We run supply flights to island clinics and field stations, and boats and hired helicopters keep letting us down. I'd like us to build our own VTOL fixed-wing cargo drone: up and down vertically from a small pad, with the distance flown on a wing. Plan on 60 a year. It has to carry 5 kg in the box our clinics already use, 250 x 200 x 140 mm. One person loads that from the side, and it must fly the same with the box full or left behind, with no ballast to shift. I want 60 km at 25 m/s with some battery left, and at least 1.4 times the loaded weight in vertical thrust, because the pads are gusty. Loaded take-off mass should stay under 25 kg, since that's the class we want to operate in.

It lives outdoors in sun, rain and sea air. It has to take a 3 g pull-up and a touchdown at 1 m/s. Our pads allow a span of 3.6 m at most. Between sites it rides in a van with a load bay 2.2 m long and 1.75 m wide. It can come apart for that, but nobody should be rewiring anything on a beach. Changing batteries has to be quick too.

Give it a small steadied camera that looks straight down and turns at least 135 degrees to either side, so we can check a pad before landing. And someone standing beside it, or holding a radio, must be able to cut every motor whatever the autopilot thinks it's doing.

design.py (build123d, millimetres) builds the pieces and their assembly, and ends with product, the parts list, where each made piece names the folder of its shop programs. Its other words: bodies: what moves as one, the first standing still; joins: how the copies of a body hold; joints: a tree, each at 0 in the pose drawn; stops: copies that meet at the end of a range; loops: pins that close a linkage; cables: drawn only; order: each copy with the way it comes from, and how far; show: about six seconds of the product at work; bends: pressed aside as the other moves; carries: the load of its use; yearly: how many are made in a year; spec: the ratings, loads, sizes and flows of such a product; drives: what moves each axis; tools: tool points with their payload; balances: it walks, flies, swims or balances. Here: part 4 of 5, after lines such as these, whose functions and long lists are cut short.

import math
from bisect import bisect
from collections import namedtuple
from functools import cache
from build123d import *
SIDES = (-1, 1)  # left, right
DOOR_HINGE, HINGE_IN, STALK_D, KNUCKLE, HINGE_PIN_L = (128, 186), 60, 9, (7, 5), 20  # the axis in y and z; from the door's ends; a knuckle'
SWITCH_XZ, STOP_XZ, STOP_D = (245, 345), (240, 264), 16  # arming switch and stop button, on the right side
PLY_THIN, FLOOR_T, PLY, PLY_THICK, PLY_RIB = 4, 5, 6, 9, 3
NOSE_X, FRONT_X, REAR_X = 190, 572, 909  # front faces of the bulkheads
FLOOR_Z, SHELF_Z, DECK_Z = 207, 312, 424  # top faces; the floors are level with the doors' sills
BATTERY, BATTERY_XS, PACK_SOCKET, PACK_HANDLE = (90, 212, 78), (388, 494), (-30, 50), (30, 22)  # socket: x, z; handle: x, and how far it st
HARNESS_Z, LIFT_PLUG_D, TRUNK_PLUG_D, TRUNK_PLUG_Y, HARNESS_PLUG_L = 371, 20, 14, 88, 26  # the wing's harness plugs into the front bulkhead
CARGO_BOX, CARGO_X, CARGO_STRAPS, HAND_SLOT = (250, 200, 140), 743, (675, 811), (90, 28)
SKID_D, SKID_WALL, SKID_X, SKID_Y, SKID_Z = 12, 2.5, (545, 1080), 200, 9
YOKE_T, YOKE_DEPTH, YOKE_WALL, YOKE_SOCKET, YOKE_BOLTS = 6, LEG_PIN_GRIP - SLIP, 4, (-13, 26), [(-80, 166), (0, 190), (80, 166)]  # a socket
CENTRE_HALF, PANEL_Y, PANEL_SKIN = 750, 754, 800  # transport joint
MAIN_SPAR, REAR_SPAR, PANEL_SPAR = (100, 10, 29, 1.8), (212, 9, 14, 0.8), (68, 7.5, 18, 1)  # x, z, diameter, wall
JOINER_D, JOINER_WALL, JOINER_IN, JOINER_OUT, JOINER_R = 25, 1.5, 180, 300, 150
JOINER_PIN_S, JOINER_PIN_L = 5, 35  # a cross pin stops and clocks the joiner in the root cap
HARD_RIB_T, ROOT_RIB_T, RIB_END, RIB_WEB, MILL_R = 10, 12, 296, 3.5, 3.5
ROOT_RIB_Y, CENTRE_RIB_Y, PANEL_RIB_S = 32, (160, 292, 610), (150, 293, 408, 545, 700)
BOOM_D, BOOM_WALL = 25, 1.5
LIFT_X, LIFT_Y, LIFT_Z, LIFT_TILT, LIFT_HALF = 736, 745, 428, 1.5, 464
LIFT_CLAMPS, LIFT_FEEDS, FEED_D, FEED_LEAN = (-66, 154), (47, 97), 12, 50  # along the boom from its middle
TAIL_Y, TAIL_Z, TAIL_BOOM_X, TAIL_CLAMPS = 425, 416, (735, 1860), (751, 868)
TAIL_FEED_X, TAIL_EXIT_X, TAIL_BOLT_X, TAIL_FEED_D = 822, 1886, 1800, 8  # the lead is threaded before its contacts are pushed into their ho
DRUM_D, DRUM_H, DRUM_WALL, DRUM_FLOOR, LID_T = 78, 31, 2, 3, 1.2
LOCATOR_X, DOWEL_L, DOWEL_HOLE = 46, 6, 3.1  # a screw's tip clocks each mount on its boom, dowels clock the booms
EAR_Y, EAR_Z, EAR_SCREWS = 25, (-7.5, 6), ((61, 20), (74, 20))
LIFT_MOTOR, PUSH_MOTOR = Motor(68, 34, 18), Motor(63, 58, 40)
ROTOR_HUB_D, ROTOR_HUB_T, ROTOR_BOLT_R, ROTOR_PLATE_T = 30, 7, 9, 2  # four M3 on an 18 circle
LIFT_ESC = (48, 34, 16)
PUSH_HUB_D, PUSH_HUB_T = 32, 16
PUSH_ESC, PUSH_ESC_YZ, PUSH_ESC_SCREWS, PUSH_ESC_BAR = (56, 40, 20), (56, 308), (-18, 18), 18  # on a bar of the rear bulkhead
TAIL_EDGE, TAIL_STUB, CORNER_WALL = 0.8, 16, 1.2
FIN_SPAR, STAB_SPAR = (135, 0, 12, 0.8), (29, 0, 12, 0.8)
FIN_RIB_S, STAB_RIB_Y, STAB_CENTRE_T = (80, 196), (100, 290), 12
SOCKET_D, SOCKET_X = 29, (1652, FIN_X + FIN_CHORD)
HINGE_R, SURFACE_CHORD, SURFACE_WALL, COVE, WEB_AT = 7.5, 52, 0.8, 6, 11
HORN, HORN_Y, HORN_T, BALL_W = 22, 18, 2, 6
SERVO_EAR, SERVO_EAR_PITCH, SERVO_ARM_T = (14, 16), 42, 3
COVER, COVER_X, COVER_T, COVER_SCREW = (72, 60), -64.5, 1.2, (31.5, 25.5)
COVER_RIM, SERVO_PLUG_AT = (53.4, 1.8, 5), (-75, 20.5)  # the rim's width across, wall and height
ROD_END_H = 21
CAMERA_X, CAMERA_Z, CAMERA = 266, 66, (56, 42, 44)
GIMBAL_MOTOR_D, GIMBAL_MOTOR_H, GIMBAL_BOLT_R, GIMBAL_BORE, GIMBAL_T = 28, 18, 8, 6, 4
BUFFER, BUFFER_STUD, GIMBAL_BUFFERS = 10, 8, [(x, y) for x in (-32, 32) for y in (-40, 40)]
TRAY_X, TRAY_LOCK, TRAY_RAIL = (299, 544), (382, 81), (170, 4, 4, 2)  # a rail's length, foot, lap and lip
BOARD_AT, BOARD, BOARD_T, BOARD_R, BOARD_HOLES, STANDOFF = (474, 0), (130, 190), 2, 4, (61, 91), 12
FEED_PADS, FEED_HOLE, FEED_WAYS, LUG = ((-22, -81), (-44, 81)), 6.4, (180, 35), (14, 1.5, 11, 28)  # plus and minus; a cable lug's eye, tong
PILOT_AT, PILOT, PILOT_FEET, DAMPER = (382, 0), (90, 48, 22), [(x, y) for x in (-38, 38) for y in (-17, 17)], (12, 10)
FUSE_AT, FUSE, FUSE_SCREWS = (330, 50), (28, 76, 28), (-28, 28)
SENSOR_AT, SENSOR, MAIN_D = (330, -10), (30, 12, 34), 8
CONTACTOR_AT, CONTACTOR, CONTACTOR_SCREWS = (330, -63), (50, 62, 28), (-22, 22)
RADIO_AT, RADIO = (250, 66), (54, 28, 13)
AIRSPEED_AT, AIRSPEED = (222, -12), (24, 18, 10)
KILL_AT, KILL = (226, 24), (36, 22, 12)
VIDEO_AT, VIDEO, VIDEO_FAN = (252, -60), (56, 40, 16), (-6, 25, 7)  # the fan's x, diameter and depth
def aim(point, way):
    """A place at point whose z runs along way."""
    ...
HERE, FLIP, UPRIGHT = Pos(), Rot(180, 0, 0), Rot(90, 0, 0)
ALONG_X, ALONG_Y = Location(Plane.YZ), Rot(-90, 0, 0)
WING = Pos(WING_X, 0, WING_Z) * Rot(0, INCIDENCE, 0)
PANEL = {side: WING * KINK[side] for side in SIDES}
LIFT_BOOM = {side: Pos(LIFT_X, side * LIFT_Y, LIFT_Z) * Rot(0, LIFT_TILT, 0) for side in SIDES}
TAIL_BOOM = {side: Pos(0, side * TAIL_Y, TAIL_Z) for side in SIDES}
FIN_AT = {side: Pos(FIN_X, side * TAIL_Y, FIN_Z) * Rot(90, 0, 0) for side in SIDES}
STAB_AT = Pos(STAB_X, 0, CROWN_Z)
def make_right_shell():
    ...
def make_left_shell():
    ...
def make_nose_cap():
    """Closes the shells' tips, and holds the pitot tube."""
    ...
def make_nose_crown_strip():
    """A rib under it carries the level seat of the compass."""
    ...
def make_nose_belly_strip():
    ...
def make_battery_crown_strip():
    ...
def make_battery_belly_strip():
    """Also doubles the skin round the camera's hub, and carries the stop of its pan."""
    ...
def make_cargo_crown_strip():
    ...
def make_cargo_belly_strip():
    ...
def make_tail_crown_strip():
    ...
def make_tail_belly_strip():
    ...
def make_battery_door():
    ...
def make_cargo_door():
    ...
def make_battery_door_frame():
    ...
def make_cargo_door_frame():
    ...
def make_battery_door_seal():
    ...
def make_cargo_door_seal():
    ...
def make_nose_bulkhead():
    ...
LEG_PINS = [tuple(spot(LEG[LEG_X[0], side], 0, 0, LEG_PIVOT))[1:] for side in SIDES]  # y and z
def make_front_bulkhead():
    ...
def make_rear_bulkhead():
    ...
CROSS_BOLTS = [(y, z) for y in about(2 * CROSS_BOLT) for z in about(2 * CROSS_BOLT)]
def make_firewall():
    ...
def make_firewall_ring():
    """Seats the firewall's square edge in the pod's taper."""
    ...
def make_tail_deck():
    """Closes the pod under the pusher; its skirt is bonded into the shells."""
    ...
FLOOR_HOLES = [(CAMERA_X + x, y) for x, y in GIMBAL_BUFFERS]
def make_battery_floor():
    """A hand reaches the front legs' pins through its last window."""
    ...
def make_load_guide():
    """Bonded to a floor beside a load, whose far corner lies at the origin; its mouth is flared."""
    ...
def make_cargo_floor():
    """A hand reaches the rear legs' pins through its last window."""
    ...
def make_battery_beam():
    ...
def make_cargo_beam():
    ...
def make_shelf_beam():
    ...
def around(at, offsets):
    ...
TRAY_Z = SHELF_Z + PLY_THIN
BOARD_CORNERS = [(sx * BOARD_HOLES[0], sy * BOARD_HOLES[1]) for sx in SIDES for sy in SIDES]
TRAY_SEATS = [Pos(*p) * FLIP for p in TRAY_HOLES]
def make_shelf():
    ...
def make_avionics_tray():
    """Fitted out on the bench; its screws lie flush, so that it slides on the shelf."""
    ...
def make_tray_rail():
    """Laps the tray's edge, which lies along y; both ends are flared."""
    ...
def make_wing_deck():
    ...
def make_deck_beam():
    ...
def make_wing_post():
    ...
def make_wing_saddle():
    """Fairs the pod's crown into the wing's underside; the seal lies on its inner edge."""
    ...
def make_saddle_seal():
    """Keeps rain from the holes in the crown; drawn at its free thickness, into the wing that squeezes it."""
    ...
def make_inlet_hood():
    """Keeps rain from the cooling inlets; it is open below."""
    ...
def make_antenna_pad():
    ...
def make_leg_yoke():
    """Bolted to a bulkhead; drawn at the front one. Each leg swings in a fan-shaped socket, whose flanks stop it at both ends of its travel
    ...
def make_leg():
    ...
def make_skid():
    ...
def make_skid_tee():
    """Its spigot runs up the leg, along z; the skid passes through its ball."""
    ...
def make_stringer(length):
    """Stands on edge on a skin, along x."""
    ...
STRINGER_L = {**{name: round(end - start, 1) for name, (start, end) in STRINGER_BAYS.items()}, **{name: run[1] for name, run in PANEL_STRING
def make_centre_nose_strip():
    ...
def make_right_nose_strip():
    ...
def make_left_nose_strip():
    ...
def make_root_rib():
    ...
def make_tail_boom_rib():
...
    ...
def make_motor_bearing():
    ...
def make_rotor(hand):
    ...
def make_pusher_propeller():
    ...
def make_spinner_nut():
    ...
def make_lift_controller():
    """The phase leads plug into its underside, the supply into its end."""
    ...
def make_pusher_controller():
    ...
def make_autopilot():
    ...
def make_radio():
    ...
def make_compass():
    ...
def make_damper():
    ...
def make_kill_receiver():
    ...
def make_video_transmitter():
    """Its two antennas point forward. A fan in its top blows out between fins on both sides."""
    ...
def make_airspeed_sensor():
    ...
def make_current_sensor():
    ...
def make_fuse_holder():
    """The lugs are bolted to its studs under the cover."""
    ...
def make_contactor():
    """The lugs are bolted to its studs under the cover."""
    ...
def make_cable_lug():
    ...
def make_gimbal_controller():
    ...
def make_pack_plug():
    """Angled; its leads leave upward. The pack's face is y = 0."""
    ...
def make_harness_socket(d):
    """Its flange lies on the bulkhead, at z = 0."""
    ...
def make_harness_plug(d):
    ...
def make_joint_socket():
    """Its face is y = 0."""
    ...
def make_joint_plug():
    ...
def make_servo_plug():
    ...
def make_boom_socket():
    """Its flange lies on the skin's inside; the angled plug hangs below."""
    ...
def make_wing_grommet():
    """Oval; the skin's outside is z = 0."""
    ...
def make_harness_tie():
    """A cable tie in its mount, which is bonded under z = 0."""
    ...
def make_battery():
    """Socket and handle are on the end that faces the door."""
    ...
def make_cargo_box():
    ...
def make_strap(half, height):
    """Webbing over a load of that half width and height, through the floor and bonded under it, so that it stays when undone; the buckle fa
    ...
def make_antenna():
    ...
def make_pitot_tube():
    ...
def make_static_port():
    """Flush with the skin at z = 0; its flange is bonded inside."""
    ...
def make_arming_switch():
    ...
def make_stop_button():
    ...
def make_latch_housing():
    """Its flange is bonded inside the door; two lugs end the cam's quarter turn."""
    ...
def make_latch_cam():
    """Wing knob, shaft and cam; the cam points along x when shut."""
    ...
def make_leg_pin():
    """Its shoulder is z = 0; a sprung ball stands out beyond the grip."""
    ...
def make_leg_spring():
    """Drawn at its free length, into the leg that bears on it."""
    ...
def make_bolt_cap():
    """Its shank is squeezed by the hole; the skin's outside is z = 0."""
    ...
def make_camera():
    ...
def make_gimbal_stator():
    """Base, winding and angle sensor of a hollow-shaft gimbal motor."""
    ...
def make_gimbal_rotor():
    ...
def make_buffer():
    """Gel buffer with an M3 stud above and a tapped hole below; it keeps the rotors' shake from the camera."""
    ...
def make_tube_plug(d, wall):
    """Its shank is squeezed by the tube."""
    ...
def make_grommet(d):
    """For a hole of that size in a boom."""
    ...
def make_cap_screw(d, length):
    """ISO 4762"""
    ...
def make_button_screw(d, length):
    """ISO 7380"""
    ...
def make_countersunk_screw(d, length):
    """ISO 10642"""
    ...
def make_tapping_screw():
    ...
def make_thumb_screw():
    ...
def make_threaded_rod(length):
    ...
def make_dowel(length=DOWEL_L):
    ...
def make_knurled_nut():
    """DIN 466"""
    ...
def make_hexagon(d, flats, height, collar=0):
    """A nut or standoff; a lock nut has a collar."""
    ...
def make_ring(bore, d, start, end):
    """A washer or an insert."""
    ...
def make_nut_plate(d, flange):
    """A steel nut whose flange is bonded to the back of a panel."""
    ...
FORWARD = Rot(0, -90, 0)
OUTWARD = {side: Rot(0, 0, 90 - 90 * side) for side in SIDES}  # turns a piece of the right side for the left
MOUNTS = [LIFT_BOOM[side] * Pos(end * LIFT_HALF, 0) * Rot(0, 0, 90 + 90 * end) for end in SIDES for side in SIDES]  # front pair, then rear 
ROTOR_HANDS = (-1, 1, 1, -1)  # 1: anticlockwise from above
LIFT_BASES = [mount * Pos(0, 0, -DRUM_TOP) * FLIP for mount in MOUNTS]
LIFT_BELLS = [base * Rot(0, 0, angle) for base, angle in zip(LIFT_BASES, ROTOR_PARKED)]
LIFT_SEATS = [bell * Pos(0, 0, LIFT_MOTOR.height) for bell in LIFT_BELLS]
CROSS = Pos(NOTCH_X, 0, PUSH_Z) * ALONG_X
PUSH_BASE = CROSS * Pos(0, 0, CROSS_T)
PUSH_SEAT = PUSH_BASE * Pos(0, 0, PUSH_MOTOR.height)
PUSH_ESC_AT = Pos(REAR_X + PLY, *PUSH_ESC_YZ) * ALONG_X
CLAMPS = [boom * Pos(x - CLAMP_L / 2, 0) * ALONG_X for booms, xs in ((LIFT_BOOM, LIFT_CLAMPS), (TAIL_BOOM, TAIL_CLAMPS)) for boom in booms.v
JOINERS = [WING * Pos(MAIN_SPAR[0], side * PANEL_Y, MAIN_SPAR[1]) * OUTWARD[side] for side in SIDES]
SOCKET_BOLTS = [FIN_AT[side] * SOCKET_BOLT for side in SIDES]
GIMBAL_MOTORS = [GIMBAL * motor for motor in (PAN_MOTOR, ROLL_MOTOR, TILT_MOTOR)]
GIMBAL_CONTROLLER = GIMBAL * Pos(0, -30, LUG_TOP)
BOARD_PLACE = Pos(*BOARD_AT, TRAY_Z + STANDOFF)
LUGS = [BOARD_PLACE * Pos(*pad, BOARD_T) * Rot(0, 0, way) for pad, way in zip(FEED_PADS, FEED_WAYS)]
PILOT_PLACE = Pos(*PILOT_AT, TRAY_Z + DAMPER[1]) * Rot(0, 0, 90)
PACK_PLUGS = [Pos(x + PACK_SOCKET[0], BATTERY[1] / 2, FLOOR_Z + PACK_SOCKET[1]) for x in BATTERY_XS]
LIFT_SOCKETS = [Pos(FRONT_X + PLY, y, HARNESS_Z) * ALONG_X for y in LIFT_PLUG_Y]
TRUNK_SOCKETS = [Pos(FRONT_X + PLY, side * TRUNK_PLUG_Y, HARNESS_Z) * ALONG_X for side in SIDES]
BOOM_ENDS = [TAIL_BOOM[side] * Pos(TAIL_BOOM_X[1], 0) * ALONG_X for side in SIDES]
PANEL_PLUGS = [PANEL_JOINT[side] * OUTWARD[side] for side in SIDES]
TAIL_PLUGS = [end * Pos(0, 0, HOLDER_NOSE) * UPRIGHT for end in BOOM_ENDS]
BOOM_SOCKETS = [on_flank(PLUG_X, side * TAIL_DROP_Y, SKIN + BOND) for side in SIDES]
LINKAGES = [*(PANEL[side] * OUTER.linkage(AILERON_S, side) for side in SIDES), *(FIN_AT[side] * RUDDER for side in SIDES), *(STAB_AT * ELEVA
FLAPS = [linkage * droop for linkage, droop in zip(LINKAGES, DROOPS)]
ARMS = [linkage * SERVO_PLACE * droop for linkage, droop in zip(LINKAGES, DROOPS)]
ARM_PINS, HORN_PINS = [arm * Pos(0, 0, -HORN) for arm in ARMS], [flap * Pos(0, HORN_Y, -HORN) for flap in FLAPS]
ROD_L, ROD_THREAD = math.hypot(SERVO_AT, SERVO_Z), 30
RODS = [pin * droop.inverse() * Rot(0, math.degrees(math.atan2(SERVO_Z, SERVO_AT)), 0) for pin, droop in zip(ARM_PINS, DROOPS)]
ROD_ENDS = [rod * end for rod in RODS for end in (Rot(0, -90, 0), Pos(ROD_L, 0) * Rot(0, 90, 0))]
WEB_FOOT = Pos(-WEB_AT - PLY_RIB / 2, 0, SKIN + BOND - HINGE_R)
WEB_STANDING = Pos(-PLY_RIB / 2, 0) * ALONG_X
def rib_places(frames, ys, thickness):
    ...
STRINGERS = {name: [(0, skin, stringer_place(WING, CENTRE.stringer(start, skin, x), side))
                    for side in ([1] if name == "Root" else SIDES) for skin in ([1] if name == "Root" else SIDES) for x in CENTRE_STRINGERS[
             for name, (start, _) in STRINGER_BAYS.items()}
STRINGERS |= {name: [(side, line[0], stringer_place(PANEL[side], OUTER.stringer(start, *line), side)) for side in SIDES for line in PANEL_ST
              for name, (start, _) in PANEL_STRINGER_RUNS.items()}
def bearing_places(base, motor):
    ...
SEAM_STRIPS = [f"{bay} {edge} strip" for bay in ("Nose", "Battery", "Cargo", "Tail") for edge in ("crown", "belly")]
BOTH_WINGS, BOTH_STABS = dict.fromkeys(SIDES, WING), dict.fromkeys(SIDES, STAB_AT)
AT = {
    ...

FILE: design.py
    "Leg pin": [Pos(x - YOKE_DEPTH, *pin) * FORWARD for pin in LEG_PINS for x in (FRONT_X, REAR_X)],
    "Skid": [Pos(0, side * SKID_Y, SKID_Z) * ALONG_X for side in SIDES],
    "Skid plug": [aim((x, side * SKID_Y, SKID_Z), (end, 0, 0)) for side in SIDES for x, end in zip(SKID_X, SIDES)],

    "Main spar": [WING * along_span(MAIN_SPAR)], "Rear spar": [WING * along_span(REAR_SPAR)],
    "Root rib": rib_places(BOTH_WINGS, [ROOT_RIB_Y], ROOT_RIB_T), "Centre rib": rib_places(BOTH_WINGS, CENTRE_RIB_Y, PLY_RIB),
    "Tail boom rib": rib_places(BOTH_WINGS, [TAIL_Y], HARD_RIB_T), "Lift boom rib": rib_places(BOTH_WINGS, [LIFT_Y], HARD_RIB_T),
    "Spar dowel": [WING * Pos(MAIN_SPAR[0], side * LIFT_Y, SPAR_DOWEL_Z) for side in SIDES],
    **{f"{name} stringer": [place for _, _, place in lines] for name, lines in STRINGERS.items()},
    "Centre upper skin": [WING], "Centre lower skin": [WING], "Centre nose strip": [WING], "Boom socket": BOOM_SOCKETS,
    "Joint socket": PANEL_PLUGS + TAIL_PLUGS, "Joint plug": PANEL_PLUGS + TAIL_PLUGS,
    "Lift socket": LIFT_SOCKETS, "Lift plug": LIFT_SOCKETS, "Trunk socket": TRUNK_SOCKETS, "Trunk plug": TRUNK_SOCKETS,
    "Wing grommet": [on_flank(wing_x(LIFT_X + x), side * LIFT_DROP_Y) for side in SIDES for x in LIFT_FEEDS],
    **{f"{hand} {piece}": [PANEL[side]] for hand, side in zip(("Left", "Right"), SIDES) for piece in ("upper skin", "lower skin", "nose strip", "root cap", "hinge block", "wing tip")},
    **{f"Panel rib {letter}": rib_places(PANEL, [s], PLY_RIB) for letter, s in zip("ABCDE", PANEL_RIB_S)},
    "Panel spar": [PANEL[side] * Pos(PANEL_SPAR[0], 0, PANEL_SPAR[1]) * OUTWARD[side] * ALONG_Y for side in SIDES],
    "Joiner": JOINERS, "Joiner nose": [joiner * Pos(0, -JOINER_IN) * ALONG_Y for joiner in JOINERS],
    "Joiner pin": [joiner * JOINER_PIN * Pos(0, 0, -JOINER_PIN_L / 2) for joiner in JOINERS],
    "Rear pin": [WING * Pos(REAR_SPAR[0], side * PANEL_Y, REAR_SPAR[1]) * OUTWARD[side] * ALONG_Y for side in SIDES],
    "Panel lock screw": [WING * Pos(MAIN_SPAR[0], side * LOCK_Y, MAIN_SPAR[1] - MAIN_SPAR[2] / 2) * FLIP for side in SIDES],
    "Aileron web": [linkage * WEB_FOOT * OUTWARD[side] * WEB_STANDING for linkage, side in zip(LINKAGES, SIDES)],

    "Left lift boom": [LIFT_BOOM[-1] * ALONG_X], "Right lift boom": [LIFT_BOOM[1] * ALONG_X],
    "Tail boom": [TAIL_BOOM[side] * ALONG_X for side in SIDES],
    "Boom plug": [*(TAIL_BOOM[side] * Pos(TAIL_BOOM_X[0], 0) * FORWARD for side in SIDES), *(TAIL_BOOM[side] * Pos(SOCKET_X[1], 0) * ALONG_X for side in SIDES)],
    "Plug holder": BOOM_ENDS,
    "Lift boom grommet": [LIFT_BOOM[side] * ALONG_X * place for side in SIDES for _, _, place in lift_boom_holes(side)[:2]],
    "Tail boom grommet": [TAIL_BOOM[side] * ALONG_X * TAIL_BOOM_HOLES[0][2] for side in SIDES],
    "Clamp saddle": CLAMPS, "Clamp cap": CLAMPS, "Saddle screw": [clamp * SADDLE_SCREW for clamp in CLAMPS],
    "Clamp dowel": [clamp * CAP_DOWEL * Pos(0, 0, -DOWEL_L) for clamp in CLAMPS],
    "Clamp screw": [clamp * screw * DOWN * Pos(0, 0, EAR_TOP) for clamp in CLAMPS for screw in CLAMP_SCREWS],
    "Motor mount": MOUNTS, "Mount lid": [mount * Pos(0, 0, DRUM_TOP) for mount in MOUNTS],
    "Lid screw": [mount * Pos(*p, DRUM_TOP + LID_T) for mount in MOUNTS for p in LID_SCREWS],
    "Sleeve screw": [mount * Pos(*p, EAR_Z[1]) for mount in MOUNTS for p in EAR_SCREWS],
    "Locating screw": [mount * Pos(LOCATOR_X, 0, DRUM_TOP) for mount in MOUNTS],
    "Lift controller": [mount * Pos(-2, 0, DRUM_TOP - LIFT_ESC[2]) for mount in MOUNTS],
    "Lift motor screw": [mount * Pos(*p, DRUM_FLOOR - DRUM_TOP) for mount in MOUNTS for p in MOTOR_BOLTS],
    "Lift motor base": LIFT_BASES, "Lift motor windings": LIFT_BASES, "Lift motor bell": LIFT_BELLS,
    "Lift motor bearing": [place for base in LIFT_BASES for place in bearing_places(base, LIFT_MOTOR)],
    "Clockwise rotor": [seat * FLIP for seat, hand in zip(LIFT_SEATS, ROTOR_HANDS) if hand < 0],
    "Anticlockwise rotor": [seat * FLIP for seat, hand in zip(LIFT_SEATS, ROTOR_HANDS) if hand > 0],
    "Rotor plate": [seat * Pos(0, 0, ROTOR_HUB_T) for seat in LIFT_SEATS],
    "Rotor screw": [seat * Pos(*p, ROTOR_HUB_T + ROTOR_PLATE_T) for seat in LIFT_SEATS for p in ROTOR_BOLTS],

    "Cross plate": [CROSS], "Cross plate screw": [PUSH_BASE * Pos(*p) for p in CROSS_BOLTS],
    "Nut plate": [*(CROSS * Pos(*p, -PLY_THICK) * FLIP for p in CROSS_BOLTS), Pos(*TRAY_LOCK, SHELF_Z - PLY_THIN) * FLIP],
    "Pusher motor screw": [CROSS * Pos(*p) * FLIP for p in MOTOR_BOLTS],
    "Pusher motor base": [PUSH_BASE], "Pusher motor windings": [PUSH_BASE], "Pusher motor bell": [PUSH_BASE],
    "Pusher motor bearing": bearing_places(PUSH_BASE, PUSH_MOTOR),
    "Pusher propeller": [PUSH_SEAT * FLIP], "Propeller washer": [PUSH_SEAT * Pos(0, 0, PUSH_HUB_T)], "Spinner nut": [PUSH_SEAT * Pos(0, 0, PUSH_HUB_T + 2)],
    "Pusher controller": [PUSH_ESC_AT], "Controller screw": [PUSH_ESC_AT * Pos(x, 0, -PLY) * FLIP for x in PUSH_ESC_SCREWS],

    **{piece: list(FIN_AT.values()) for piece in ("Fin socket", "Fin left skin", "Fin right skin", "Fin nose strip")},
    "Tailplane nose strip": [STAB_AT * FLIP, STAB_AT],
    "Fin spar": [fin * along_span(FIN_SPAR) for fin in FIN_AT.values()],
    **{f"{level} fin rib": [fin * Pos(0, s + PLY_RIB / 2) * UPRIGHT for fin in FIN_AT.values()] for level, s in zip(("Lower", "Upper"), FIN_RIB_S)},
    "Fin web": [linkage * WEB_FOOT * WEB_STANDING for linkage in LINKAGES[2:4]],
    "Tail bolt": [bolt * Pos(0, 0, SOCKET_BOSS) for bolt in SOCKET_BOLTS], "Tail nut": [bolt * Pos(0, 0, -SOCKET_BOSS) * FLIP for bolt in SOCKET_BOLTS],
    "Left corner": [HERE], "Right corner": [HERE],
    "Tailplane upper skin": [STAB_AT], "Tailplane lower skin": [STAB_AT], "Tailplane centre rib": [STAB_AT],
    "Tailplane spar": [STAB_AT * along_span(STAB_SPAR)], "Tailplane rib": rib_places(BOTH_STABS, STAB_RIB_Y, PLY_RIB),
    "Tailplane web": [linkage * WEB_FOOT * Pos(0, -side * TAIL_STUB / 2) * WEB_STANDING for linkage, side in zip(LINKAGES[4:], SIDES)],

    "Aileron": FLAPS[:2], "Rudder": FLAPS[2:4], "Elevator": FLAPS[4:],
    **{f"{kind} hinge wire": [linkage * OUTWARD[side] * ALONG_Y for linkage, side in zip(pair, SIDES)] for kind, pair in (("Aileron", LINKAGES[:2]), ("Long", LINKAGES[4:]))},
    "Rudder hinge wire": [linkage * ALONG_Y for linkage in LINKAGES[2:4]], "Hinge lug": LINKAGES,
    "Servo plug": [linkage * Pos(*SERVO_PLUG_AT, COVER_T - HINGE_R) for linkage in LINKAGES],
    "Servo frame": LINKAGES, "Servo cover": LINKAGES, "Cover screw": [linkage * screw for linkage in LINKAGES for screw in COVER_SCREWS],
    "Servo case": [linkage * SERVO_PLACE for linkage in LINKAGES], "Servo output": ARMS,
    "Servo screw": [linkage * SERVO_PLACE * Pos(x, -SERVO_EAR[0]) * ALONG_Y for linkage in LINKAGES for x in SERVO_EARS],
    "Pushrod": [rod * Pos((ROD_L + ROD_THREAD) / 2, 0) * Rot(0, 90, 0) for rod in RODS], "Rod end": ROD_ENDS, "Rod end ball": ROD_ENDS,
    "Pushrod nut": [end * Pos(0, 0, -ROD_END_H) * FLIP for end in ROD_ENDS],
    "Arm screw": [pin * Pos(0, BALL_W / 2) * ALONG_Y for pin in ARM_PINS],
    "Horn bolt": [pin * Pos(0, BALL_W / 2 + HORN_T) * ALONG_Y for pin in HORN_PINS],
    "Horn nut": [pin * Pos(0, -BALL_W / 2 - HORN_T) * UPRIGHT for pin in HORN_PINS],

    "Gimbal base": [GIMBAL], "Pan arm": [GIMBAL], "Roll arm": [GIMBAL], "Camera cradle": [GIMBAL], "Camera": [GIMBAL * CAMERA_AT],
    "Gimbal stator": GIMBAL_MOTORS, "Gimbal rotor": GIMBAL_MOTORS, "Gimbal controller": [GIMBAL_CONTROLLER],
    "Gimbal screw": [*(motor * bolt * Pos(0, 0, -GIMBAL_T) * FLIP for motor in GIMBAL_MOTORS for bolt in GIMBAL_BOLTS),
                     *(GIMBAL_MOTORS[1] * ROTOR_FACE * bolt * Pos(0, 0, GIMBAL_T) for bolt in GIMBAL_BOLTS)],
    "Pan arm screw": [GIMBAL_MOTORS[0] * ROTOR_FACE * bolt * Pos(0, 0, PAN_SCREW_SEAT) for bolt in GIMBAL_BOLTS],
    "Cradle screw": [*(GIMBAL_MOTORS[2] * ROTOR_FACE * bolt * Pos(0, 0, TILT_SCREW_SEAT) for bolt in GIMBAL_BOLTS), *(GIMBAL * CAMERA_AT * screw * Pos(0, 0, CRADLE_T) for screw in CAMERA_SCREWS)],
    "Buffer": [Pos(*p, FLOOR_Z) for p in FLOOR_HOLES], "Buffer nut": [GIMBAL * Pos(*p, LUG_TOP) for p in GIMBAL_BUFFERS],
    "Floor screw": [Pos(*p, FLOOR_Z - FLOOR_T) * FLIP for p in FLOOR_HOLES],

    "Radio": [Pos(*RADIO_AT, SHELF_Z)], "Airspeed sensor": [Pos(*AIRSPEED_AT, SHELF_Z)], "Kill receiver": [Pos(*KILL_AT, SHELF_Z)], "Video transmitter": [Pos(*VIDEO_AT, SHELF_Z)],
    "Avionics tray": [Pos(0, 0, SHELF_Z)], "Tray rail": [Pos(x, 0, SHELF_Z) * Rot(0, 0, turn) for x, turn in zip(TRAY_X, (0, 180))], "Tray lock": [Pos(*TRAY_LOCK, TRAY_Z)],
    "Autopilot": [PILOT_PLACE], "Damper": [PILOT_PLACE * Pos(*p, -DAMPER[1]) for p in PILOT_FEET],
    "Fuse holder": [Pos(*FUSE_AT, TRAY_Z)], "Current sensor": [Pos(*SENSOR_AT, TRAY_Z)], "Contactor": [Pos(*CONTACTOR_AT, TRAY_Z)],
    "Power board": [BOARD_PLACE], "Standoff": [Pos(*p, TRAY_Z) for p in around(BOARD_AT, BOARD_CORNERS)],
    "Board screw": [BOARD_PLACE * Pos(*p, BOARD_T) for p in BOARD_CORNERS], "Tray screw": [Pos(0, 0, SHELF_Z) * seat for seat in TRAY_SEATS],
    "Cable lug": LUGS, "Lug screw": [lug * Pos(0, 0, LUG[1]) for lug in LUGS], "Lug nut": [lug * Pos(0, 0, -BOARD_T) * FLIP for lug in LUGS],
    "Battery": [Pos(x, 0, FLOOR_Z) for x in BATTERY_XS], "Pack plug": PACK_PLUGS, "Battery strap": [Pos(x, 0, FLOOR_Z) for x in BATTERY_XS],
    "Cargo box": [Pos(CARGO_X, 0, FLOOR_Z)], "Cargo strap": [Pos(x, 0, FLOOR_Z) for x in CARGO_STRAPS],
}

if __name__ == "__main__":
    assembly = Compound(children=[
        AT["Left shell"][0] * make_left_shell(),  # Left shell-1
        AT["Right shell"][0] * make_right_shell(),  # Right shell-1
        AT["Battery door"][0] * make_battery_door(),  # Battery door-1
        AT["Cargo door"][0] * make_cargo_door(),  # Cargo door-1
        AT["Battery door frame"][0] * make_battery_door_frame(),  # Battery door frame-1
        AT["Cargo door frame"][0] * make_cargo_door_frame(),  # Cargo door frame-1
        AT["Battery door seal"][0] * make_battery_door_seal(),  # Battery door seal-1
        AT["Cargo door seal"][0] * make_cargo_door_seal(),  # Cargo door seal-1
        *[at * make_dowel(HINGE_PIN_L) for at in AT["Door hinge pin"]],  # Door hinge pin
        *[at * make_latch_housing() for at in AT["Latch housing"]],  # Latch housing
        *[at * make_latch_cam() for at in AT["Latch cam"]],  # Latch cam
        AT["Nose crown strip"][0] * make_nose_crown_strip(),  # Nose crown strip-1
        AT["Nose belly strip"][0] * make_nose_belly_strip(),  # Nose belly strip-1
        AT["Battery crown strip"][0] * make_battery_crown_strip(),  # Battery crown strip-1
        AT["Battery belly strip"][0] * make_battery_belly_strip(),  # Battery belly strip-1
        AT["Cargo crown strip"][0] * make_cargo_crown_strip(),  # Cargo crown strip-1
        AT["Cargo belly strip"][0] * make_cargo_belly_strip(),  # Cargo belly strip-1
        AT["Tail crown strip"][0] * make_tail_crown_strip(),  # Tail crown strip-1
        AT["Tail belly strip"][0] * make_tail_belly_strip(),  # Tail belly strip-1
        AT["Nose bulkhead"][0] * make_nose_bulkhead(),  # Nose bulkhead-1
        AT["Front bulkhead"][0] * make_front_bulkhead(),  # Front bulkhead-1
        AT["Rear bulkhead"][0] * make_rear_bulkhead(),  # Rear bulkhead-1
        AT["Firewall"][0] * make_firewall(),  # Firewall-1
        AT["Firewall ring"][0] * make_firewall_ring(),  # Firewall ring-1
        AT["Tail deck"][0] * make_tail_deck(),  # Tail deck-1
        AT["Battery floor"][0] * make_battery_floor(),  # Battery floor-1
        AT["Cargo floor"][0] * make_cargo_floor(),  # Cargo floor-1
        AT["Shelf"][0] * make_shelf(),  # Shelf-1
        *[at * make_battery_beam() for at in AT["Battery beam"]],  # Battery beam
        *[at * make_cargo_beam() for at in AT["Cargo beam"]],  # Cargo beam
        *[at * make_shelf_beam() for at in AT["Shelf beam"]],  # Shelf beam
        *[at * make_load_guide() for at in AT["Load guide"]],  # Load guide
        AT["Wing deck"][0] * make_wing_deck(),  # Wing deck-1
        *[at * make_deck_beam() for at in AT["Deck beam"]],  # Deck beam
        *[at * make_nut_plate(6, 20) for at in AT["Deck nut"]],  # Deck nut
        AT["Harness tie"][0] * make_harness_tie(),  # Harness tie-1
        *[at * make_wing_post() for at in AT["Wing post"]],  # Wing post
        *[at * make_cap_screw(6, 60) for at in AT["Front wing bolt"]],  # Front wing bolt
        *[at * make_cap_screw(6, 50) for at in AT["Rear wing bolt"]],  # Rear wing bolt
        *[at * make_bolt_cap() for at in AT["Bolt cap"]],  # Bolt cap
        AT["Wing saddle"][0] * make_wing_saddle(),  # Wing saddle-1
        AT["Saddle seal"][0] * make_saddle_seal(),  # Saddle seal-1
        AT["Inlet hood"][0] * make_inlet_hood(),  # Inlet hood-1
        AT["Antenna pad"][0] * make_antenna_pad(),  # Antenna pad-1
        AT["Satellite receiver"][0] * make_antenna(),  # Satellite receiver-1
        AT["Nose cap"][0] * make_nose_cap(),  # Nose cap-1
        AT["Pitot tube"][0] * make_pitot_tube(),  # Pitot tube-1
        *[at * make_static_port() for at in AT["Static port"]],  # Static port
        AT["Compass"][0] * make_compass(),  # Compass-1
        AT["Stop button"][0] * make_stop_button(),  # Stop button-1
        AT["Stop nut"][0] * make_hexagon(STOP_D, 19, 4),  # Stop nut-1
        AT["Arming switch"][0] * make_arming_switch(),  # Arming switch-1
        AT["Switch nut"][0] * make_hexagon(12, 14, 2.5),  # Switch nut-1
        *[at * make_leg_yoke() for at in AT["Leg yoke"]],  # Leg yoke
        *[at * make_ring(5.3, 10, 0, 1) for at in AT["Yoke washer"]],  # Yoke washer
        *[at * make_cap_screw(5, 25) for at in AT["Yoke bolt"]],  # Yoke bolt
        *[at * make_hexagon(5, 8, 4.7, 1.5) for at in AT["Yoke nut"]],  # Yoke nut
        *[at * make_leg() for at in AT["Leg"]],  # Leg
        *[at * make_skid_tee() for at in AT["Skid tee"]],  # Skid tee
        *[at * make_leg_spring() for at in AT["Leg spring"]],  # Leg spring
        *[at * make_leg_pin() for at in AT["Leg pin"]],  # Leg pin
        *[at * make_skid() for at in AT["Skid"]],  # Skid
        *[at * make_tube_plug(SKID_D, SKID_WALL) for at in AT["Skid plug"]],  # Skid plug
        AT["Main spar"][0] * make_main_spar(),  # Main spar-1
        AT["Rear spar"][0] * make_rear_spar(),  # Rear spar-1
        *[at * make_root_rib() for at in AT["Root rib"]],  # Root rib
        *[at * make_centre_rib() for at in AT["Centre rib"]],  # Centre rib
        *[at * make_tail_boom_rib() for at in AT["Tail boom rib"]],  # Tail boom rib
        *[at * make_lift_boom_rib() for at in AT["Lift boom rib"]],  # Lift boom rib
        *[at * make_dowel() for at in AT["Spar dowel"]],  # Spar dowel
        *[at * make_stringer(STRINGER_L["Root"]) for at in AT["Root stringer"]],  # Root stringer
        *[at * make_stringer(STRINGER_L["Inner"]) for at in AT["Inner stringer"]],  # Inner stringer
        *[at * make_stringer(STRINGER_L["Outer"]) for at in AT["Outer stringer"]],  # Outer stringer
        *[at * make_stringer(STRINGER_L["Long"]) for at in AT["Long stringer"]],  # Long stringer
        *[at * make_stringer(STRINGER_L["Middle"]) for at in AT["Middle stringer"]],  # Middle stringer
        *[at * make_stringer(STRINGER_L["Short"]) for at in AT["Short stringer"]],  # Short stringer
        *[at * make_stringer(STRINGER_L["Tip"]) for at in AT["Tip stringer"]],  # Tip stringer
        AT["Centre upper skin"][0] * make_centre_upper_skin(),  # Centre upper skin-1
        AT["Centre lower skin"][0] * make_centre_lower_skin(),  # Centre lower skin-1
        AT["Centre nose strip"][0] * make_centre_nose_strip(),  # Centre nose strip-1
        *[at * make_joint_socket() for at in AT["Joint socket"]],  # Joint socket
        *[at * make_joint_plug() for at in AT["Joint plug"]],  # Joint plug
        *[at * make_harness_socket(LIFT_PLUG_D) for at in AT["Lift socket"]],  # Lift socket
        *[at * make_harness_plug(LIFT_PLUG_D) for at in AT["Lift plug"]],  # Lift plug
        *[at * make_harness_socket(TRUNK_PLUG_D) for at in AT["Trunk socket"]],  # Trunk socket
        *[at * make_harness_plug(TRUNK_PLUG_D) for at in AT["Trunk plug"]],  # Trunk plug
        *[at * make_boom_socket() for at in AT["Boom socket"]],  # Boom socket
        *[at * make_wing_grommet() for at in AT["Wing grommet"]],  # Wing grommet
        AT["Left upper skin"][0] * make_left_upper_skin(),  # Left upper skin-1
        AT["Left lower skin"][0] * make_left_lower_skin(),  # Left lower skin-1
        AT["Left nose strip"][0] * make_left_nose_strip(),  # Left nose strip-1
        AT["Left root cap"][0] * make_left_root_cap(),  # Left root cap-1
        AT["Left hinge block"][0] * make_left_hinge_block(),  # Left hinge block-1
        AT["Left wing tip"][0] * make_left_wing_tip(),  # Left wing tip-1
        AT["Right upper skin"][0] * make_right_upper_skin(),  # Right upper skin-1
        AT["Right lower skin"][0] * make_right_lower_skin(),  # Right lower skin-1
        AT["Right nose strip"][0] * make_right_nose_strip(),  # Right nose strip-1
        AT["Right root cap"][0] * make_right_root_cap(),  # Right root cap-1
        AT["Right hinge block"][0] * make_right_hinge_block(),  # Right hinge block-1
        AT["Right wing tip"][0] * make_right_wing_tip(),  # Right wing tip-1
        *[at * make_panel_rib_a() for at in AT["Panel rib A"]],  # Panel rib A
        *[at * make_panel_rib_b() for at in AT["Panel rib B"]],  # Panel rib B
        *[at * make_panel_rib_c() for at in AT["Panel rib C"]],  # Panel rib C
        *[at * make_panel_rib_d() for at in AT["Panel rib D"]],  # Panel rib D
        *[at * make_panel_rib_e() for at in AT["Panel rib E"]],  # Panel rib E
        *[at * make_panel_spar() for at in AT["Panel spar"]],  # Panel spar
        *[at * make_joiner() for at in AT["Joiner"]],  # Joiner
        *[at * make_joiner_nose() for at in AT["Joiner nose"]],  # Joiner nose
        *[at * make_dowel(JOINER_PIN_L) for at in AT["Joiner pin"]],  # Joiner pin
        *[at * make_rear_pin() for at in AT["Rear pin"]],  # Rear pin
        *[at * make_button_screw(5, 16) for at in AT["Panel lock screw"]],  # Panel lock screw
        *[at * make_aileron_web() for at in AT["Aileron web"]],  # Aileron web
        AT["Left lift boom"][0] * make_left_lift_boom(),  # Left lift boom-1

        AT["Right lift boom"][0] * make_right_lift_boom(),  # Right lift boom-1
        *[at * make_tail_boom() for at in AT["Tail boom"]],  # Tail boom
        *[at * make_tube_plug(BOOM_D, BOOM_WALL) for at in AT["Boom plug"]],  # Boom plug
        *[at * make_plug_holder() for at in AT["Plug holder"]],  # Plug holder
        *[at * make_grommet(FEED_D) for at in AT["Lift boom grommet"]],  # Lift boom grommet
        *[at * make_grommet(TAIL_FEED_D) for at in AT["Tail boom grommet"]],  # Tail boom grommet
        *[at * make_clamp_saddle() for at in AT["Clamp saddle"]],  # Clamp saddle
        *[at * make_clamp_cap() for at in AT["Clamp cap"]],  # Clamp cap
        *[at * make_countersunk_screw(5, 16) for at in AT["Saddle screw"]],  # Saddle screw
        *[at * make_dowel() for at in AT["Clamp dowel"]],  # Clamp dowel
        *[at * make_cap_screw(4, 16) for at in AT["Clamp screw"]],  # Clamp screw
        *[at * make_motor_mount() for at in AT["Motor mount"]],  # Motor mount
        *[at * make_mount_lid() for at in AT["Mount lid"]],  # Mount lid
        *[at * make_button_screw(3, 6) for at in AT["Lid screw"]],  # Lid screw
        *[at * make_cap_screw(4, 12) for at in AT["Sleeve screw"]],  # Sleeve screw
        *[at * make_button_screw(3, 5) for at in AT["Locating screw"]],  # Locating screw
        *[at * make_lift_controller() for at in AT["Lift controller"]],  # Lift controller
        *[at * make_cap_screw(4, 8) for at in AT["Lift motor screw"]],  # Lift motor screw
        *[at * make_motor_base(LIFT_MOTOR) for at in AT["Lift motor base"]],  # Lift motor base
        *[at * make_motor_windings(LIFT_MOTOR) for at in AT["Lift motor windings"]],  # Lift motor windings
        *[at * make_motor_bell(LIFT_MOTOR) for at in AT["Lift motor bell"]],  # Lift motor bell
        *[at * make_motor_bearing() for at in AT["Lift motor bearing"]],  # Lift motor bearing
        *[at * make_rotor(-1) for at in AT["Clockwise rotor"]],  # Clockwise rotor
        *[at * make_rotor(1) for at in AT["Anticlockwise rotor"]],  # Anticlockwise rotor
        *[at * make_rotor_plate() for at in AT["Rotor plate"]],  # Rotor plate
        *[at * make_cap_screw(3, 14) for at in AT["Rotor screw"]],  # Rotor screw
        AT["Cross plate"][0] * make_cross_plate(),  # Cross plate-1
        *[at * make_cap_screw(4, 20) for at in AT["Cross plate screw"]],  # Cross plate screw
        *[at * make_nut_plate(4, 14) for at in AT["Nut plate"]],  # Nut plate
        *[at * make_countersunk_screw(4, 8) for at in AT["Pusher motor screw"]],  # Pusher motor screw
        AT["Pusher motor base"][0] * make_motor_base(PUSH_MOTOR),  # Pusher motor base-1
        AT["Pusher motor windings"][0] * make_motor_windings(PUSH_MOTOR),  # Pusher motor windings-1
        AT["Pusher motor bell"][0] * make_motor_bell(PUSH_MOTOR),  # Pusher motor bell-1
        *[at * make_motor_bearing() for at in AT["Pusher motor bearing"]],  # Pusher motor bearing
        AT["Pusher propeller"][0] * make_pusher_propeller(),  # Pusher propeller-1
        AT["Propeller washer"][0] * make_ring(8.2, 30, 0, 2),  # Propeller washer-1
        AT["Spinner nut"][0] * make_spinner_nut(),  # Spinner nut-1
        AT["Pusher controller"][0] * make_pusher_controller(),  # Pusher controller-1
        *[at * make_button_screw(3, 12) for at in AT["Controller screw"]],  # Controller screw
        *[at * make_fin_socket() for at in AT["Fin socket"]],  # Fin socket
        *[at * make_fin_left_skin() for at in AT["Fin left skin"]],  # Fin left skin
        *[at * make_fin_right_skin() for at in AT["Fin right skin"]],  # Fin right skin
        *[at * make_fin_nose_strip() for at in AT["Fin nose strip"]],  # Fin nose strip
        *[at * make_fin_spar() for at in AT["Fin spar"]],  # Fin spar
        *[at * make_lower_fin_rib() for at in AT["Lower fin rib"]],  # Lower fin rib
        *[at * make_upper_fin_rib() for at in AT["Upper fin rib"]],  # Upper fin rib
        *[at * make_fin_web() for at in AT["Fin web"]],  # Fin web
        *[at * make_button_screw(4, 40) for at in AT["Tail bolt"]],  # Tail bolt
        *[at * make_hexagon(4, 7, 3.2, 1.8) for at in AT["Tail nut"]],  # Tail nut
        AT["Left corner"][0] * make_left_corner(),  # Left corner-1
        AT["Right corner"][0] * make_right_corner(),  # Right corner-1
        AT["Tailplane upper skin"][0] * make_tailplane_upper_skin(),  # Tailplane upper skin-1
        AT["Tailplane lower skin"][0] * make_tailplane_lower_skin(),  # Tailplane lower skin-1
        *[at * make_tailplane_nose_strip() for at in AT["Tailplane nose strip"]],  # Tailplane nose strip
        AT["Tailplane centre rib"][0] * make_tailplane_centre_rib(),  # Tailplane centre rib-1
        AT["Tailplane spar"][0] * make_tailplane_spar(),  # Tailplane spar-1
        *[at * make_tailplane_rib() for at in AT["Tailplane rib"]],  # Tailplane rib
        *[at * make_tailplane_web() for at in AT["Tailplane web"]],  # Tailplane web
        *[at * make_aileron() for at in AT["Aileron"]],  # Aileron
        *[at * make_rudder() for at in AT["Rudder"]],  # Rudder
        *[at * make_aileron() for at in AT["Elevator"]],  # Elevator
        *[at * make_aileron_hinge_wire() for at in AT["Aileron hinge wire"]],  # Aileron hinge wire
        *[at * make_long_hinge_wire() for at in AT["Long hinge wire"]],  # Long hinge wire
        *[at * make_rudder_hinge_wire() for at in AT["Rudder hinge wire"]],  # Rudder hinge wire
        *[at * make_hinge_lug() for at in AT["Hinge lug"]],  # Hinge lug
        *[at * make_servo_plug() for at in AT["Servo plug"]],  # Servo plug
        *[at * make_servo_frame() for at in AT["Servo frame"]],  # Servo frame
        *[at * make_servo_cover() for at in AT["Servo cover"]],  # Servo cover
        *[at * make_tapping_screw() for at in AT["Cover screw"]],  # Cover screw
        *[at * make_servo_case() for at in AT["Servo case"]],  # Servo case
        *[at * make_servo_output() for at in AT["Servo output"]],  # Servo output
        *[at * make_tapping_screw() for at in AT["Servo screw"]],  # Servo screw
        *[at * make_threaded_rod(ROD_THREAD) for at in AT["Pushrod"]],  # Pushrod
        *[at * make_rod_end_body() for at in AT["Rod end"]],  # Rod end
        *[at * make_rod_end_ball() for at in AT["Rod end ball"]],  # Rod end ball
        *[at * make_hexagon(3, 5.5, 1.5) for at in AT["Pushrod nut"]],  # Pushrod nut
        *[at * make_button_screw(3, 10) for at in AT["Arm screw"]],  # Arm screw
        *[at * make_button_screw(3, 16) for at in AT["Horn bolt"]],  # Horn bolt
        *[at * make_hexagon(3, 5.5, 2.4, 1.6) for at in AT["Horn nut"]],  # Horn nut
        AT["Gimbal base"][0] * make_gimbal_base(),  # Gimbal base-1
        AT["Pan arm"][0] * make_pan_arm(),  # Pan arm-1
        AT["Roll arm"][0] * make_roll_arm(),  # Roll arm-1
        AT["Camera cradle"][0] * make_camera_cradle(),  # Camera cradle-1
        AT["Camera"][0] * make_camera(),  # Camera-1
        *[at * make_gimbal_stator() for at in AT["Gimbal stator"]],  # Gimbal stator
        *[at * make_gimbal_rotor() for at in AT["Gimbal rotor"]],  # Gimbal rotor
        AT["Gimbal controller"][0] * make_gimbal_controller(),  # Gimbal controller-1
        *[at * make_cap_screw(2.5, 8) for at in AT["Gimbal screw"]],  # Gimbal screw
        *[at * make_cap_screw(2.5, 20) for at in AT["Pan arm screw"]],  # Pan arm screw
        *[at * make_cap_screw(2.5, 6) for at in AT["Cradle screw"]],  # Cradle screw
        *[at * make_buffer() for at in AT["Buffer"]],  # Buffer
        *[at * make_knurled_nut() for at in AT["Buffer nut"]],  # Buffer nut
        *[at * make_button_screw(3, 8) for at in AT["Floor screw"]],  # Floor screw
        AT["Avionics tray"][0] * make_avionics_tray(),  # Avionics tray-1
        *[at * make_tray_rail() for at in AT["Tray rail"]],  # Tray rail
        AT["Tray lock"][0] * make_thumb_screw(),  # Tray lock-1
        AT["Autopilot"][0] * make_autopilot(),  # Autopilot-1
        *[at * make_damper() for at in AT["Damper"]],  # Damper
        AT["Radio"][0] * make_radio(),  # Radio-1
        AT["Airspeed sensor"][0] * make_airspeed_sensor(),  # Airspeed sensor-1
        AT["Kill receiver"][0] * make_kill_receiver(),  # Kill receiver-1
        AT["Video transmitter"][0] * make_video_transmitter(),  # Video transmitter-1
        AT["Contactor"][0] * make_contactor(),  # Contactor-1
        AT["Fuse holder"][0] * make_fuse_holder(),  # Fuse holder-1
        AT["Current sensor"][0] * make_current_sensor(),  # Current sensor-1
        AT["Power board"][0] * make_power_board(),  # Power board-1
        *[at * make_hexagon(3, 5.5, STANDOFF) for at in AT["Standoff"]],  # Standoff
        *[at * make_button_screw(3, 6) for at in AT["Board screw"]],  # Board screw
        *[at * make_countersunk_screw(3, 10) for at in AT["Tray screw"]],  # Tray screw
        *[at * make_cable_lug() for at in AT["Cable lug"]],  # Cable lug
        *[at * make_cap_screw(6, 12) for at in AT["Lug screw"]],  # Lug screw
        *[at * make_hexagon(6, 10, 5.2, 1.8) for at in AT["Lug nut"]],  # Lug nut
        *[at * make_battery() for at in AT["Battery"]],  # Battery
        *[at * make_pack_plug() for at in AT["Pack plug"]],  # Pack plug
        *[at * make_strap(BATTERY[1] / 2, BATTERY[2]) for at in AT["Battery strap"]],  # Battery strap
        AT["Cargo box"][0] * make_cargo_box(),  # Cargo box-1
        *[at * make_strap(CARGO_BOX[1] / 2, CARGO_BOX[2]) for at in AT["Cargo strap"]],  # Cargo strap
    ])


# ---------------------------------------------------------------- Pieces

def made(material, finish, *names):
    return {name: {"folder": name.lower().replace(" ", "_"), "material": material, "finish": finish} for name in names}


def unit(bought, material, finish, grams, threads=()):
    return {"bought": bought, "material": material, "finish": finish, "grams": grams, **({"threads": list(threads)} if threads else {})}


def thread(d, start, end, male=False, pitch=None):
    return {"male": male, "d": d, "pitch": pitch or {2.5: 0.45, 3: 0.5, 4: 0.7, 5: 0.8, 6: 1, 8: 1.25}[d], "from": list(start), "to": list(end)}


def threads(d, points, z0, z1):
    return [thread(d, (x, y, z0), (x, y, z1)) for x, y in points]


def outrunner(name, bought, motor, grams, seat):
    return {f"{name} base": unit(bought, "aluminium 7075", "black anodised", grams[0], threads(4, MOTOR_BOLTS, 0, MOTOR_THREAD)),
            f"{name} windings": unit(bought, "copper on silicon steel", "copper", grams[1]),
            f"{name} bell": unit(bought, "aluminium and steel", "black anodised", grams[2], seat),
            f"{name} bearing": unit(bought, "bearing steel", "chrome", 4)}


def both(*pieces):
    return [f"{hand} {piece}" for piece in pieces for hand in ("Left", "Right")]


PANEL_RIBS = [f"Panel rib {letter}" for letter in "ABCDE"]
SERVO_UNIT = "sealed digital servo, 15 mm class, steel gears, ball-raced, 7.4 V 2 A, 1.5 N m"
GIMBAL_UNIT = "hollow-shaft brushless gimbal motor 2208 with angle encoder, 12 V 0.6 A, 0.05 N m, 0.08 N m peak"
ROD_END_UNIT = "female rod end M3, right-hand, bore 3, 2.4 kN"
LATCH_UNIT = "sealed quarter-turn cam latch, 18 mm, with wing knob and detent"
GIMBAL_CIRCLE = [(bolt.position.X, bolt.position.Y) for bolt in GIMBAL_BOLTS]

PIECES = {
    **made("ASA", "white plastic", *both("shell", "upper skin", "lower skin", "nose strip"), "Centre nose strip", "Centre upper skin", "Centre lower skin",
           "Fin left skin", "Fin right skin", "Tailplane upper skin", "Tailplane lower skin"),
    **made("plywood", "plywood", "Nose bulkhead", "Front bulkhead", "Rear bulkhead", "Battery floor", "Cargo floor", "Load guide", "Shelf", "Wing deck", "Deck beam",
           "Battery beam", "Cargo beam", "Shelf beam", "Avionics tray", *(f"{name} stringer" for name in STRINGERS),
           "Centre rib", *PANEL_RIBS, "Aileron web", "Lower fin rib", "Upper fin rib", "Fin web", "Tailplane rib", "Tailplane web"),
    **made("plywood", "white paint", "Firewall"),
    **made("PA12", "white plastic", *both("wing tip", "hinge block", "root cap", "corner"), "Nose cap", "Firewall ring", "Tail deck", "Wing saddle", "Antenna pad", "Inlet hood", "Tailplane centre rib",
           "Battery door", "Cargo door", *SEAM_STRIPS, "Fin nose strip", "Tailplane nose strip", "Tray rail",
           "Aileron", "Rudder", "Servo frame", "Servo cover", "Pan arm", "Hinge lug"),
    **made("PA12", "black plastic", "Battery door frame", "Cargo door frame", "Leg yoke", "Fin socket", "Gimbal base", "Roll arm", "Camera cradle", "Plug holder"),
    "Elevator": {"folder": "aileron", "material": "PA12", "finish": "white plastic"},
    **made("aluminium 7075-T6", "black anodised", *both("lift boom"), "Tail boom", "Main spar", "Rear spar", "Panel spar", "Fin spar", "Tailplane spar", "Rear pin"),
    **made("aluminium 6061-T6", "black anodised", "Root rib", "Tail boom rib", "Lift boom rib", "Clamp saddle", "Clamp cap", "Motor mount", "Mount lid", "Rotor plate", "Cross plate"),
    **made("aluminium 6061-T6", "anodised aluminium", "Skid tee", "Joiner", "Joiner nose", "Wing post"),
    **made("aluminium 7075-T6", "anodised aluminium", "Leg", "Skid"),
    **made("stainless steel 316", "stainless steel", "Aileron hinge wire", "Long hinge wire", "Rudder hinge wire"),
    **made("FR4", "green", "Power board"),

    **outrunner("Lift motor", "brushless outrunner motor 6018, 170 KV, 44.4 V, 43 A, 60 A peak", LIFT_MOTOR, (49, 188, 116),
                threads(3, ROTOR_BOLTS, LIFT_MOTOR.height, LIFT_MOTOR.height - MOTOR_THREAD)),
    **outrunner("Pusher motor", "brushless outrunner motor 5440, 190 KV, 44.4 V, 50 A, 60 A peak", PUSH_MOTOR, (55, 290, 165),
                [thread(8, (0, 0, PUSH_MOTOR.height + 10), (0, 0, PUSH_MOTOR.height + PUSH_HUB_T + 14), True)]),
    "Clockwise rotor": unit("carbon propeller 22 x 7.4, clockwise", "carbon fibre", "black plastic", 56),
    "Anticlockwise rotor": unit("carbon propeller 22 x 7.4, anticlockwise", "carbon fibre", "black plastic", 56),
    "Pusher propeller": unit("carbon pusher propeller 18 x 13", "carbon fibre", "black plastic", 58),
    "Propeller washer": unit("propeller washer 8 x 30 x 2", "aluminium", "black anodised", 4),
    "Spinner nut": unit("spinner nut M8, 30 across", "aluminium", "black anodised", 28, [thread(8, (0, 0, 0), (0, 0, 16))]),
    "Lift controller": unit("brushless speed controller (ESC), potted, with bullet plugs, 44.4 V, 80 A", "aluminium", "black anodised", 68),
    "Pusher controller": unit("brushless speed controller (ESC) with heat sink and bullet plugs, 44.4 V, 80 A", "aluminium", "red anodised", 85,
                              threads(3, [(x, 0) for x in PUSH_ESC_SCREWS], 0, CASE_THREAD)),
    "Servo case": unit(SERVO_UNIT, "aluminium", "black anodised", 34),
    "Servo output": unit(SERVO_UNIT, "aluminium", "red anodised", 5, [thread(3, (0, -BALL_W / 2, -HORN), (0, -BALL_W / 2 - SERVO_ARM_T, -HORN))]),
    "Rod end": unit(ROD_END_UNIT, "zinc steel", "zinc steel", 4.5, [thread(3, (0, 0, -ROD_END_H), (0, 0, 10 - ROD_END_H))]),
    "Rod end ball": unit(ROD_END_UNIT, "bearing steel", "chrome", 1.5),
    "Gimbal stator": unit(GIMBAL_UNIT, "aluminium", "black anodised", 24, threads(2.5, GIMBAL_CIRCLE, 0, 5)),
    "Gimbal rotor": unit(GIMBAL_UNIT, "aluminium", "black anodised", 16, threads(2.5, GIMBAL_CIRCLE, GIMBAL_MOTOR_H, GIMBAL_MOTOR_H - 5)),
    "Gimbal controller": unit("three-axis gimbal controller, 12 V 2 A", "plastic", "black plastic", 12),
    "Camera": unit("zoom camera module with inertial sensor, 12 V 4 W", "aluminium", "black anodised", 130,
                   threads(2.5, [(screw.position.X, 0) for screw in CAMERA_SCREWS], -CAMERA[2] / 2, 5 - CAMERA[2] / 2)),
    "Buffer": unit("silicone gel buffer mount 10 x 10 M3, 5 N/mm, stud 8 mm and tapped hole", "silicone", "black rubber", 2.5,
                   [thread(3, (0, 0, 0), (0, 0, 5)), thread(3, (0, 0, BUFFER), (0, 0, BUFFER + BUFFER_STUD), True)]),
    "Autopilot": unit("autopilot flight controller with inertial sensors and two supply inputs, 5 V 3 W", "aluminium", "dark grey anodised", 95),
    "Damper": unit("self-adhesive silicone gel damper 12 x 10, 0.5 N/mm", "silicone", "blue rubber", 1.2),  # four of them put the autopilot at 23 Hz; the rotors turn at 80 and more
    "Video transmitter": unit("fan-cooled digital video transmitter with recorder and two antennas, 12 V 8.5 W", "aluminium", "black anodised", 68),
    "Kill receiver": unit("radio stop receiver with latching relay contact and antenna, 12 V 0.3 W", "plastic", "orange plastic", 12),
    "Radio": unit("radio modem for control and telemetry with antenna, 5 V 2 W", "plastic", "grey plastic", 35),
    "Airspeed sensor": unit("air data sensor for airspeed and barometric height, with pitot and static barbs, 5 V", "plastic", "blue plastic", 8),
    "Satellite receiver": unit("satellite receiver, 5 V 0.5 W", "plastic", "white plastic", 32),
    "Compass": unit("three-axis compass module, cased, 5 V 0.2 W", "plastic", "black plastic", 5),
    "Pitot tube": unit("pitot tube 4 x 60", "aluminium", "aluminium", 2),
    "Static port": unit("flush static port 4 with flange and barb", "aluminium", "white paint", 0.5),
    "Arming switch": unit("sealed arming switch, M12 barrel, latching, 5 V", "stainless steel", "stainless steel", 9, [thread(12, (0, 0, 0), (0, 0, -12), True, 0.75)]),
    "Switch nut": unit("panel nut M12 x 0.75", "stainless steel", "stainless steel", 1, [thread(12, (0, 0, 0), (0, 0, 2.5), pitch=0.75)]),
    "Stop button": unit("compact mushroom stop switch, latching, M16 barrel, head 30, 1 NC, IP65", "plastic", "red plastic", 18, [thread(STOP_D, (0, 0, 0), (0, 0, -10), True, 1)]),
    "Stop nut": unit("panel nut M16 x 1", "plastic", "black plastic", 1, [thread(STOP_D, (0, 0, 0), (0, 0, 4), pitch=1)]),
    "Contactor": unit("solid-state contactor with pre-charge and its own fused 12 V supply for the enable loop, 100 V 250 A, 400 A peak", "aluminium", "black anodised", 130,
                      threads(3, [(0, y) for y in CONTACTOR_SCREWS], 0, CASE_THREAD)),
    "Pack plug": unit("anti-spark battery connector, angled plug for 4 AWG, 100 V 200 A, 400 A peak", "plastic", "yellow plastic", 34),
    "Fuse holder": unit("covered stud fuse holder with bolt-down fuse 58 V 300 A, and blade fuse 58 V 10 A on its input stud", "plastic", "black plastic", 48,
                        threads(3, [(0, y) for y in FUSE_SCREWS], 0, CASE_THREAD)),
    "Current sensor": unit("Hall ring current sensor 400 A, 5 V", "plastic", "blue plastic", 22),
    "Cable lug": unit("crimp cable lug 4 AWG, M6", "copper", "zinc steel", 9),
    "Lift socket": unit("keyed push-pull panel socket, 2 power poles 70 A and 2 signal poles", "plastic", "black plastic", 10),
    "Lift plug": unit("keyed push-pull plug, 2 power poles 70 A and 2 signal poles", "plastic", "black plastic", 12),
    "Trunk socket": unit("keyed push-pull panel socket, 9 poles, 3 A", "plastic", "black plastic", 4),
    "Trunk plug": unit("keyed push-pull plug, 9 poles, 3 A", "plastic", "black plastic", 5),
    "Joint socket": unit("keyed blind-mate socket with floating crimp contacts, 6 poles, 5 A", "plastic", "black plastic", 2),
    "Joint plug": unit("keyed blind-mate plug with crimp contacts, 6 poles, 5 A", "plastic", "black plastic", 2),
    "Servo plug": unit("keyed servo connector pair with latch, 3 poles, 3 A", "plastic", "black plastic", 1),
    "Boom socket": unit("keyed circular connector M8, 6 poles, 2 A: flanged socket with angled plug", "plastic", "black plastic", 7),
    "Harness tie": unit("releasable cable tie 4.8 on a bonded mount", "PA6", "black plastic", 2),
    "Battery": unit("lithium battery pack 6S 22.2 V 36 Ah, 360 A peak, with handle, socket, protection board and thermistor", "lithium cells", "blue plastic", 3000),
    "Battery strap": {**unit("webbing strap 25 with cam buckle", "webbing", "black fabric", 24), "flexible": True},
    "Cargo strap": {**unit("webbing strap 25 with cam buckle", "webbing", "black fabric", 28), "flexible": True},
    "Cargo box": unit("corrugated plastic box 250 x 200 x 140 with hand slots", "PP", "grey plastic", 110),
    "Battery door seal": unit("self-adhesive soft EPDM foam seal strip 5 x 3", "foam", "black foam", 1),
    "Cargo door seal": unit("self-adhesive soft EPDM foam seal strip 5 x 3", "foam", "black foam", 1),
    "Saddle seal": unit("self-adhesive soft EPDM foam seal strip 5 x 2", "foam", "black foam", 1),
    "Bolt cap": unit("rubber blanking plug for a hole of 14", "rubber EPDM", "white rubber", 0.6),
    "Skid plug": unit("rubber tube plug, dia. 12", "rubber EPDM", "grey rubber", 1.2),
    "Boom plug": unit("rubber tube plug, dia. 25", "rubber EPDM", "black rubber", 6),
    "Lift boom grommet": unit("push-in rubber grommet for a hole of 12", "rubber EPDM", "black rubber", 0.3),
    "Tail boom grommet": unit("push-in rubber grommet for a hole of 8", "rubber EPDM", "black rubber", 0.2),
    "Wing grommet": unit("oval rubber grommet for a slot of 15 x 24", "rubber EPDM", "black rubber", 0.6),
    "Leg spring": unit("polyurethane rubber spring 20 x 20, 90 Shore A", "rubber", "red rubber", 7.5),
    "Leg pin": unit("detent pin 6 x 50 with ring, stainless, 17 kN double shear", "stainless steel", "stainless steel", 15.8),
    "Latch housing": unit(LATCH_UNIT, "PA6-GF30", "black plastic", 3), "Latch cam": unit(LATCH_UNIT, "PA6-GF30", "black plastic", 4),
    "Tray lock": unit("knurled thumb screw M4 x 14, low, head 16 x 3.5", "stainless steel", "stainless steel", 6.5, [thread(4, (0, 0, 0), (0, 0, -14), True)]),
    "Deck nut": unit("self-locking bonded nut plate M6, flange 20", "stainless steel", "stainless steel", 3.6, [thread(6, (0, 0, 0), (0, 0, 6))]),
    "Nut plate": unit("self-locking bonded nut plate M4, flange 14", "stainless steel", "stainless steel", 1.5, [thread(4, (0, 0, 0), (0, 0, 4))]),
    "Standoff": unit("brass spacer M3 x 12, hexagonal, tapped through", "brass", "brass", 2.1, [thread(3, (0, 0, z), (0, 0, STANDOFF / 2)) for z in (0, STANDOFF)]),
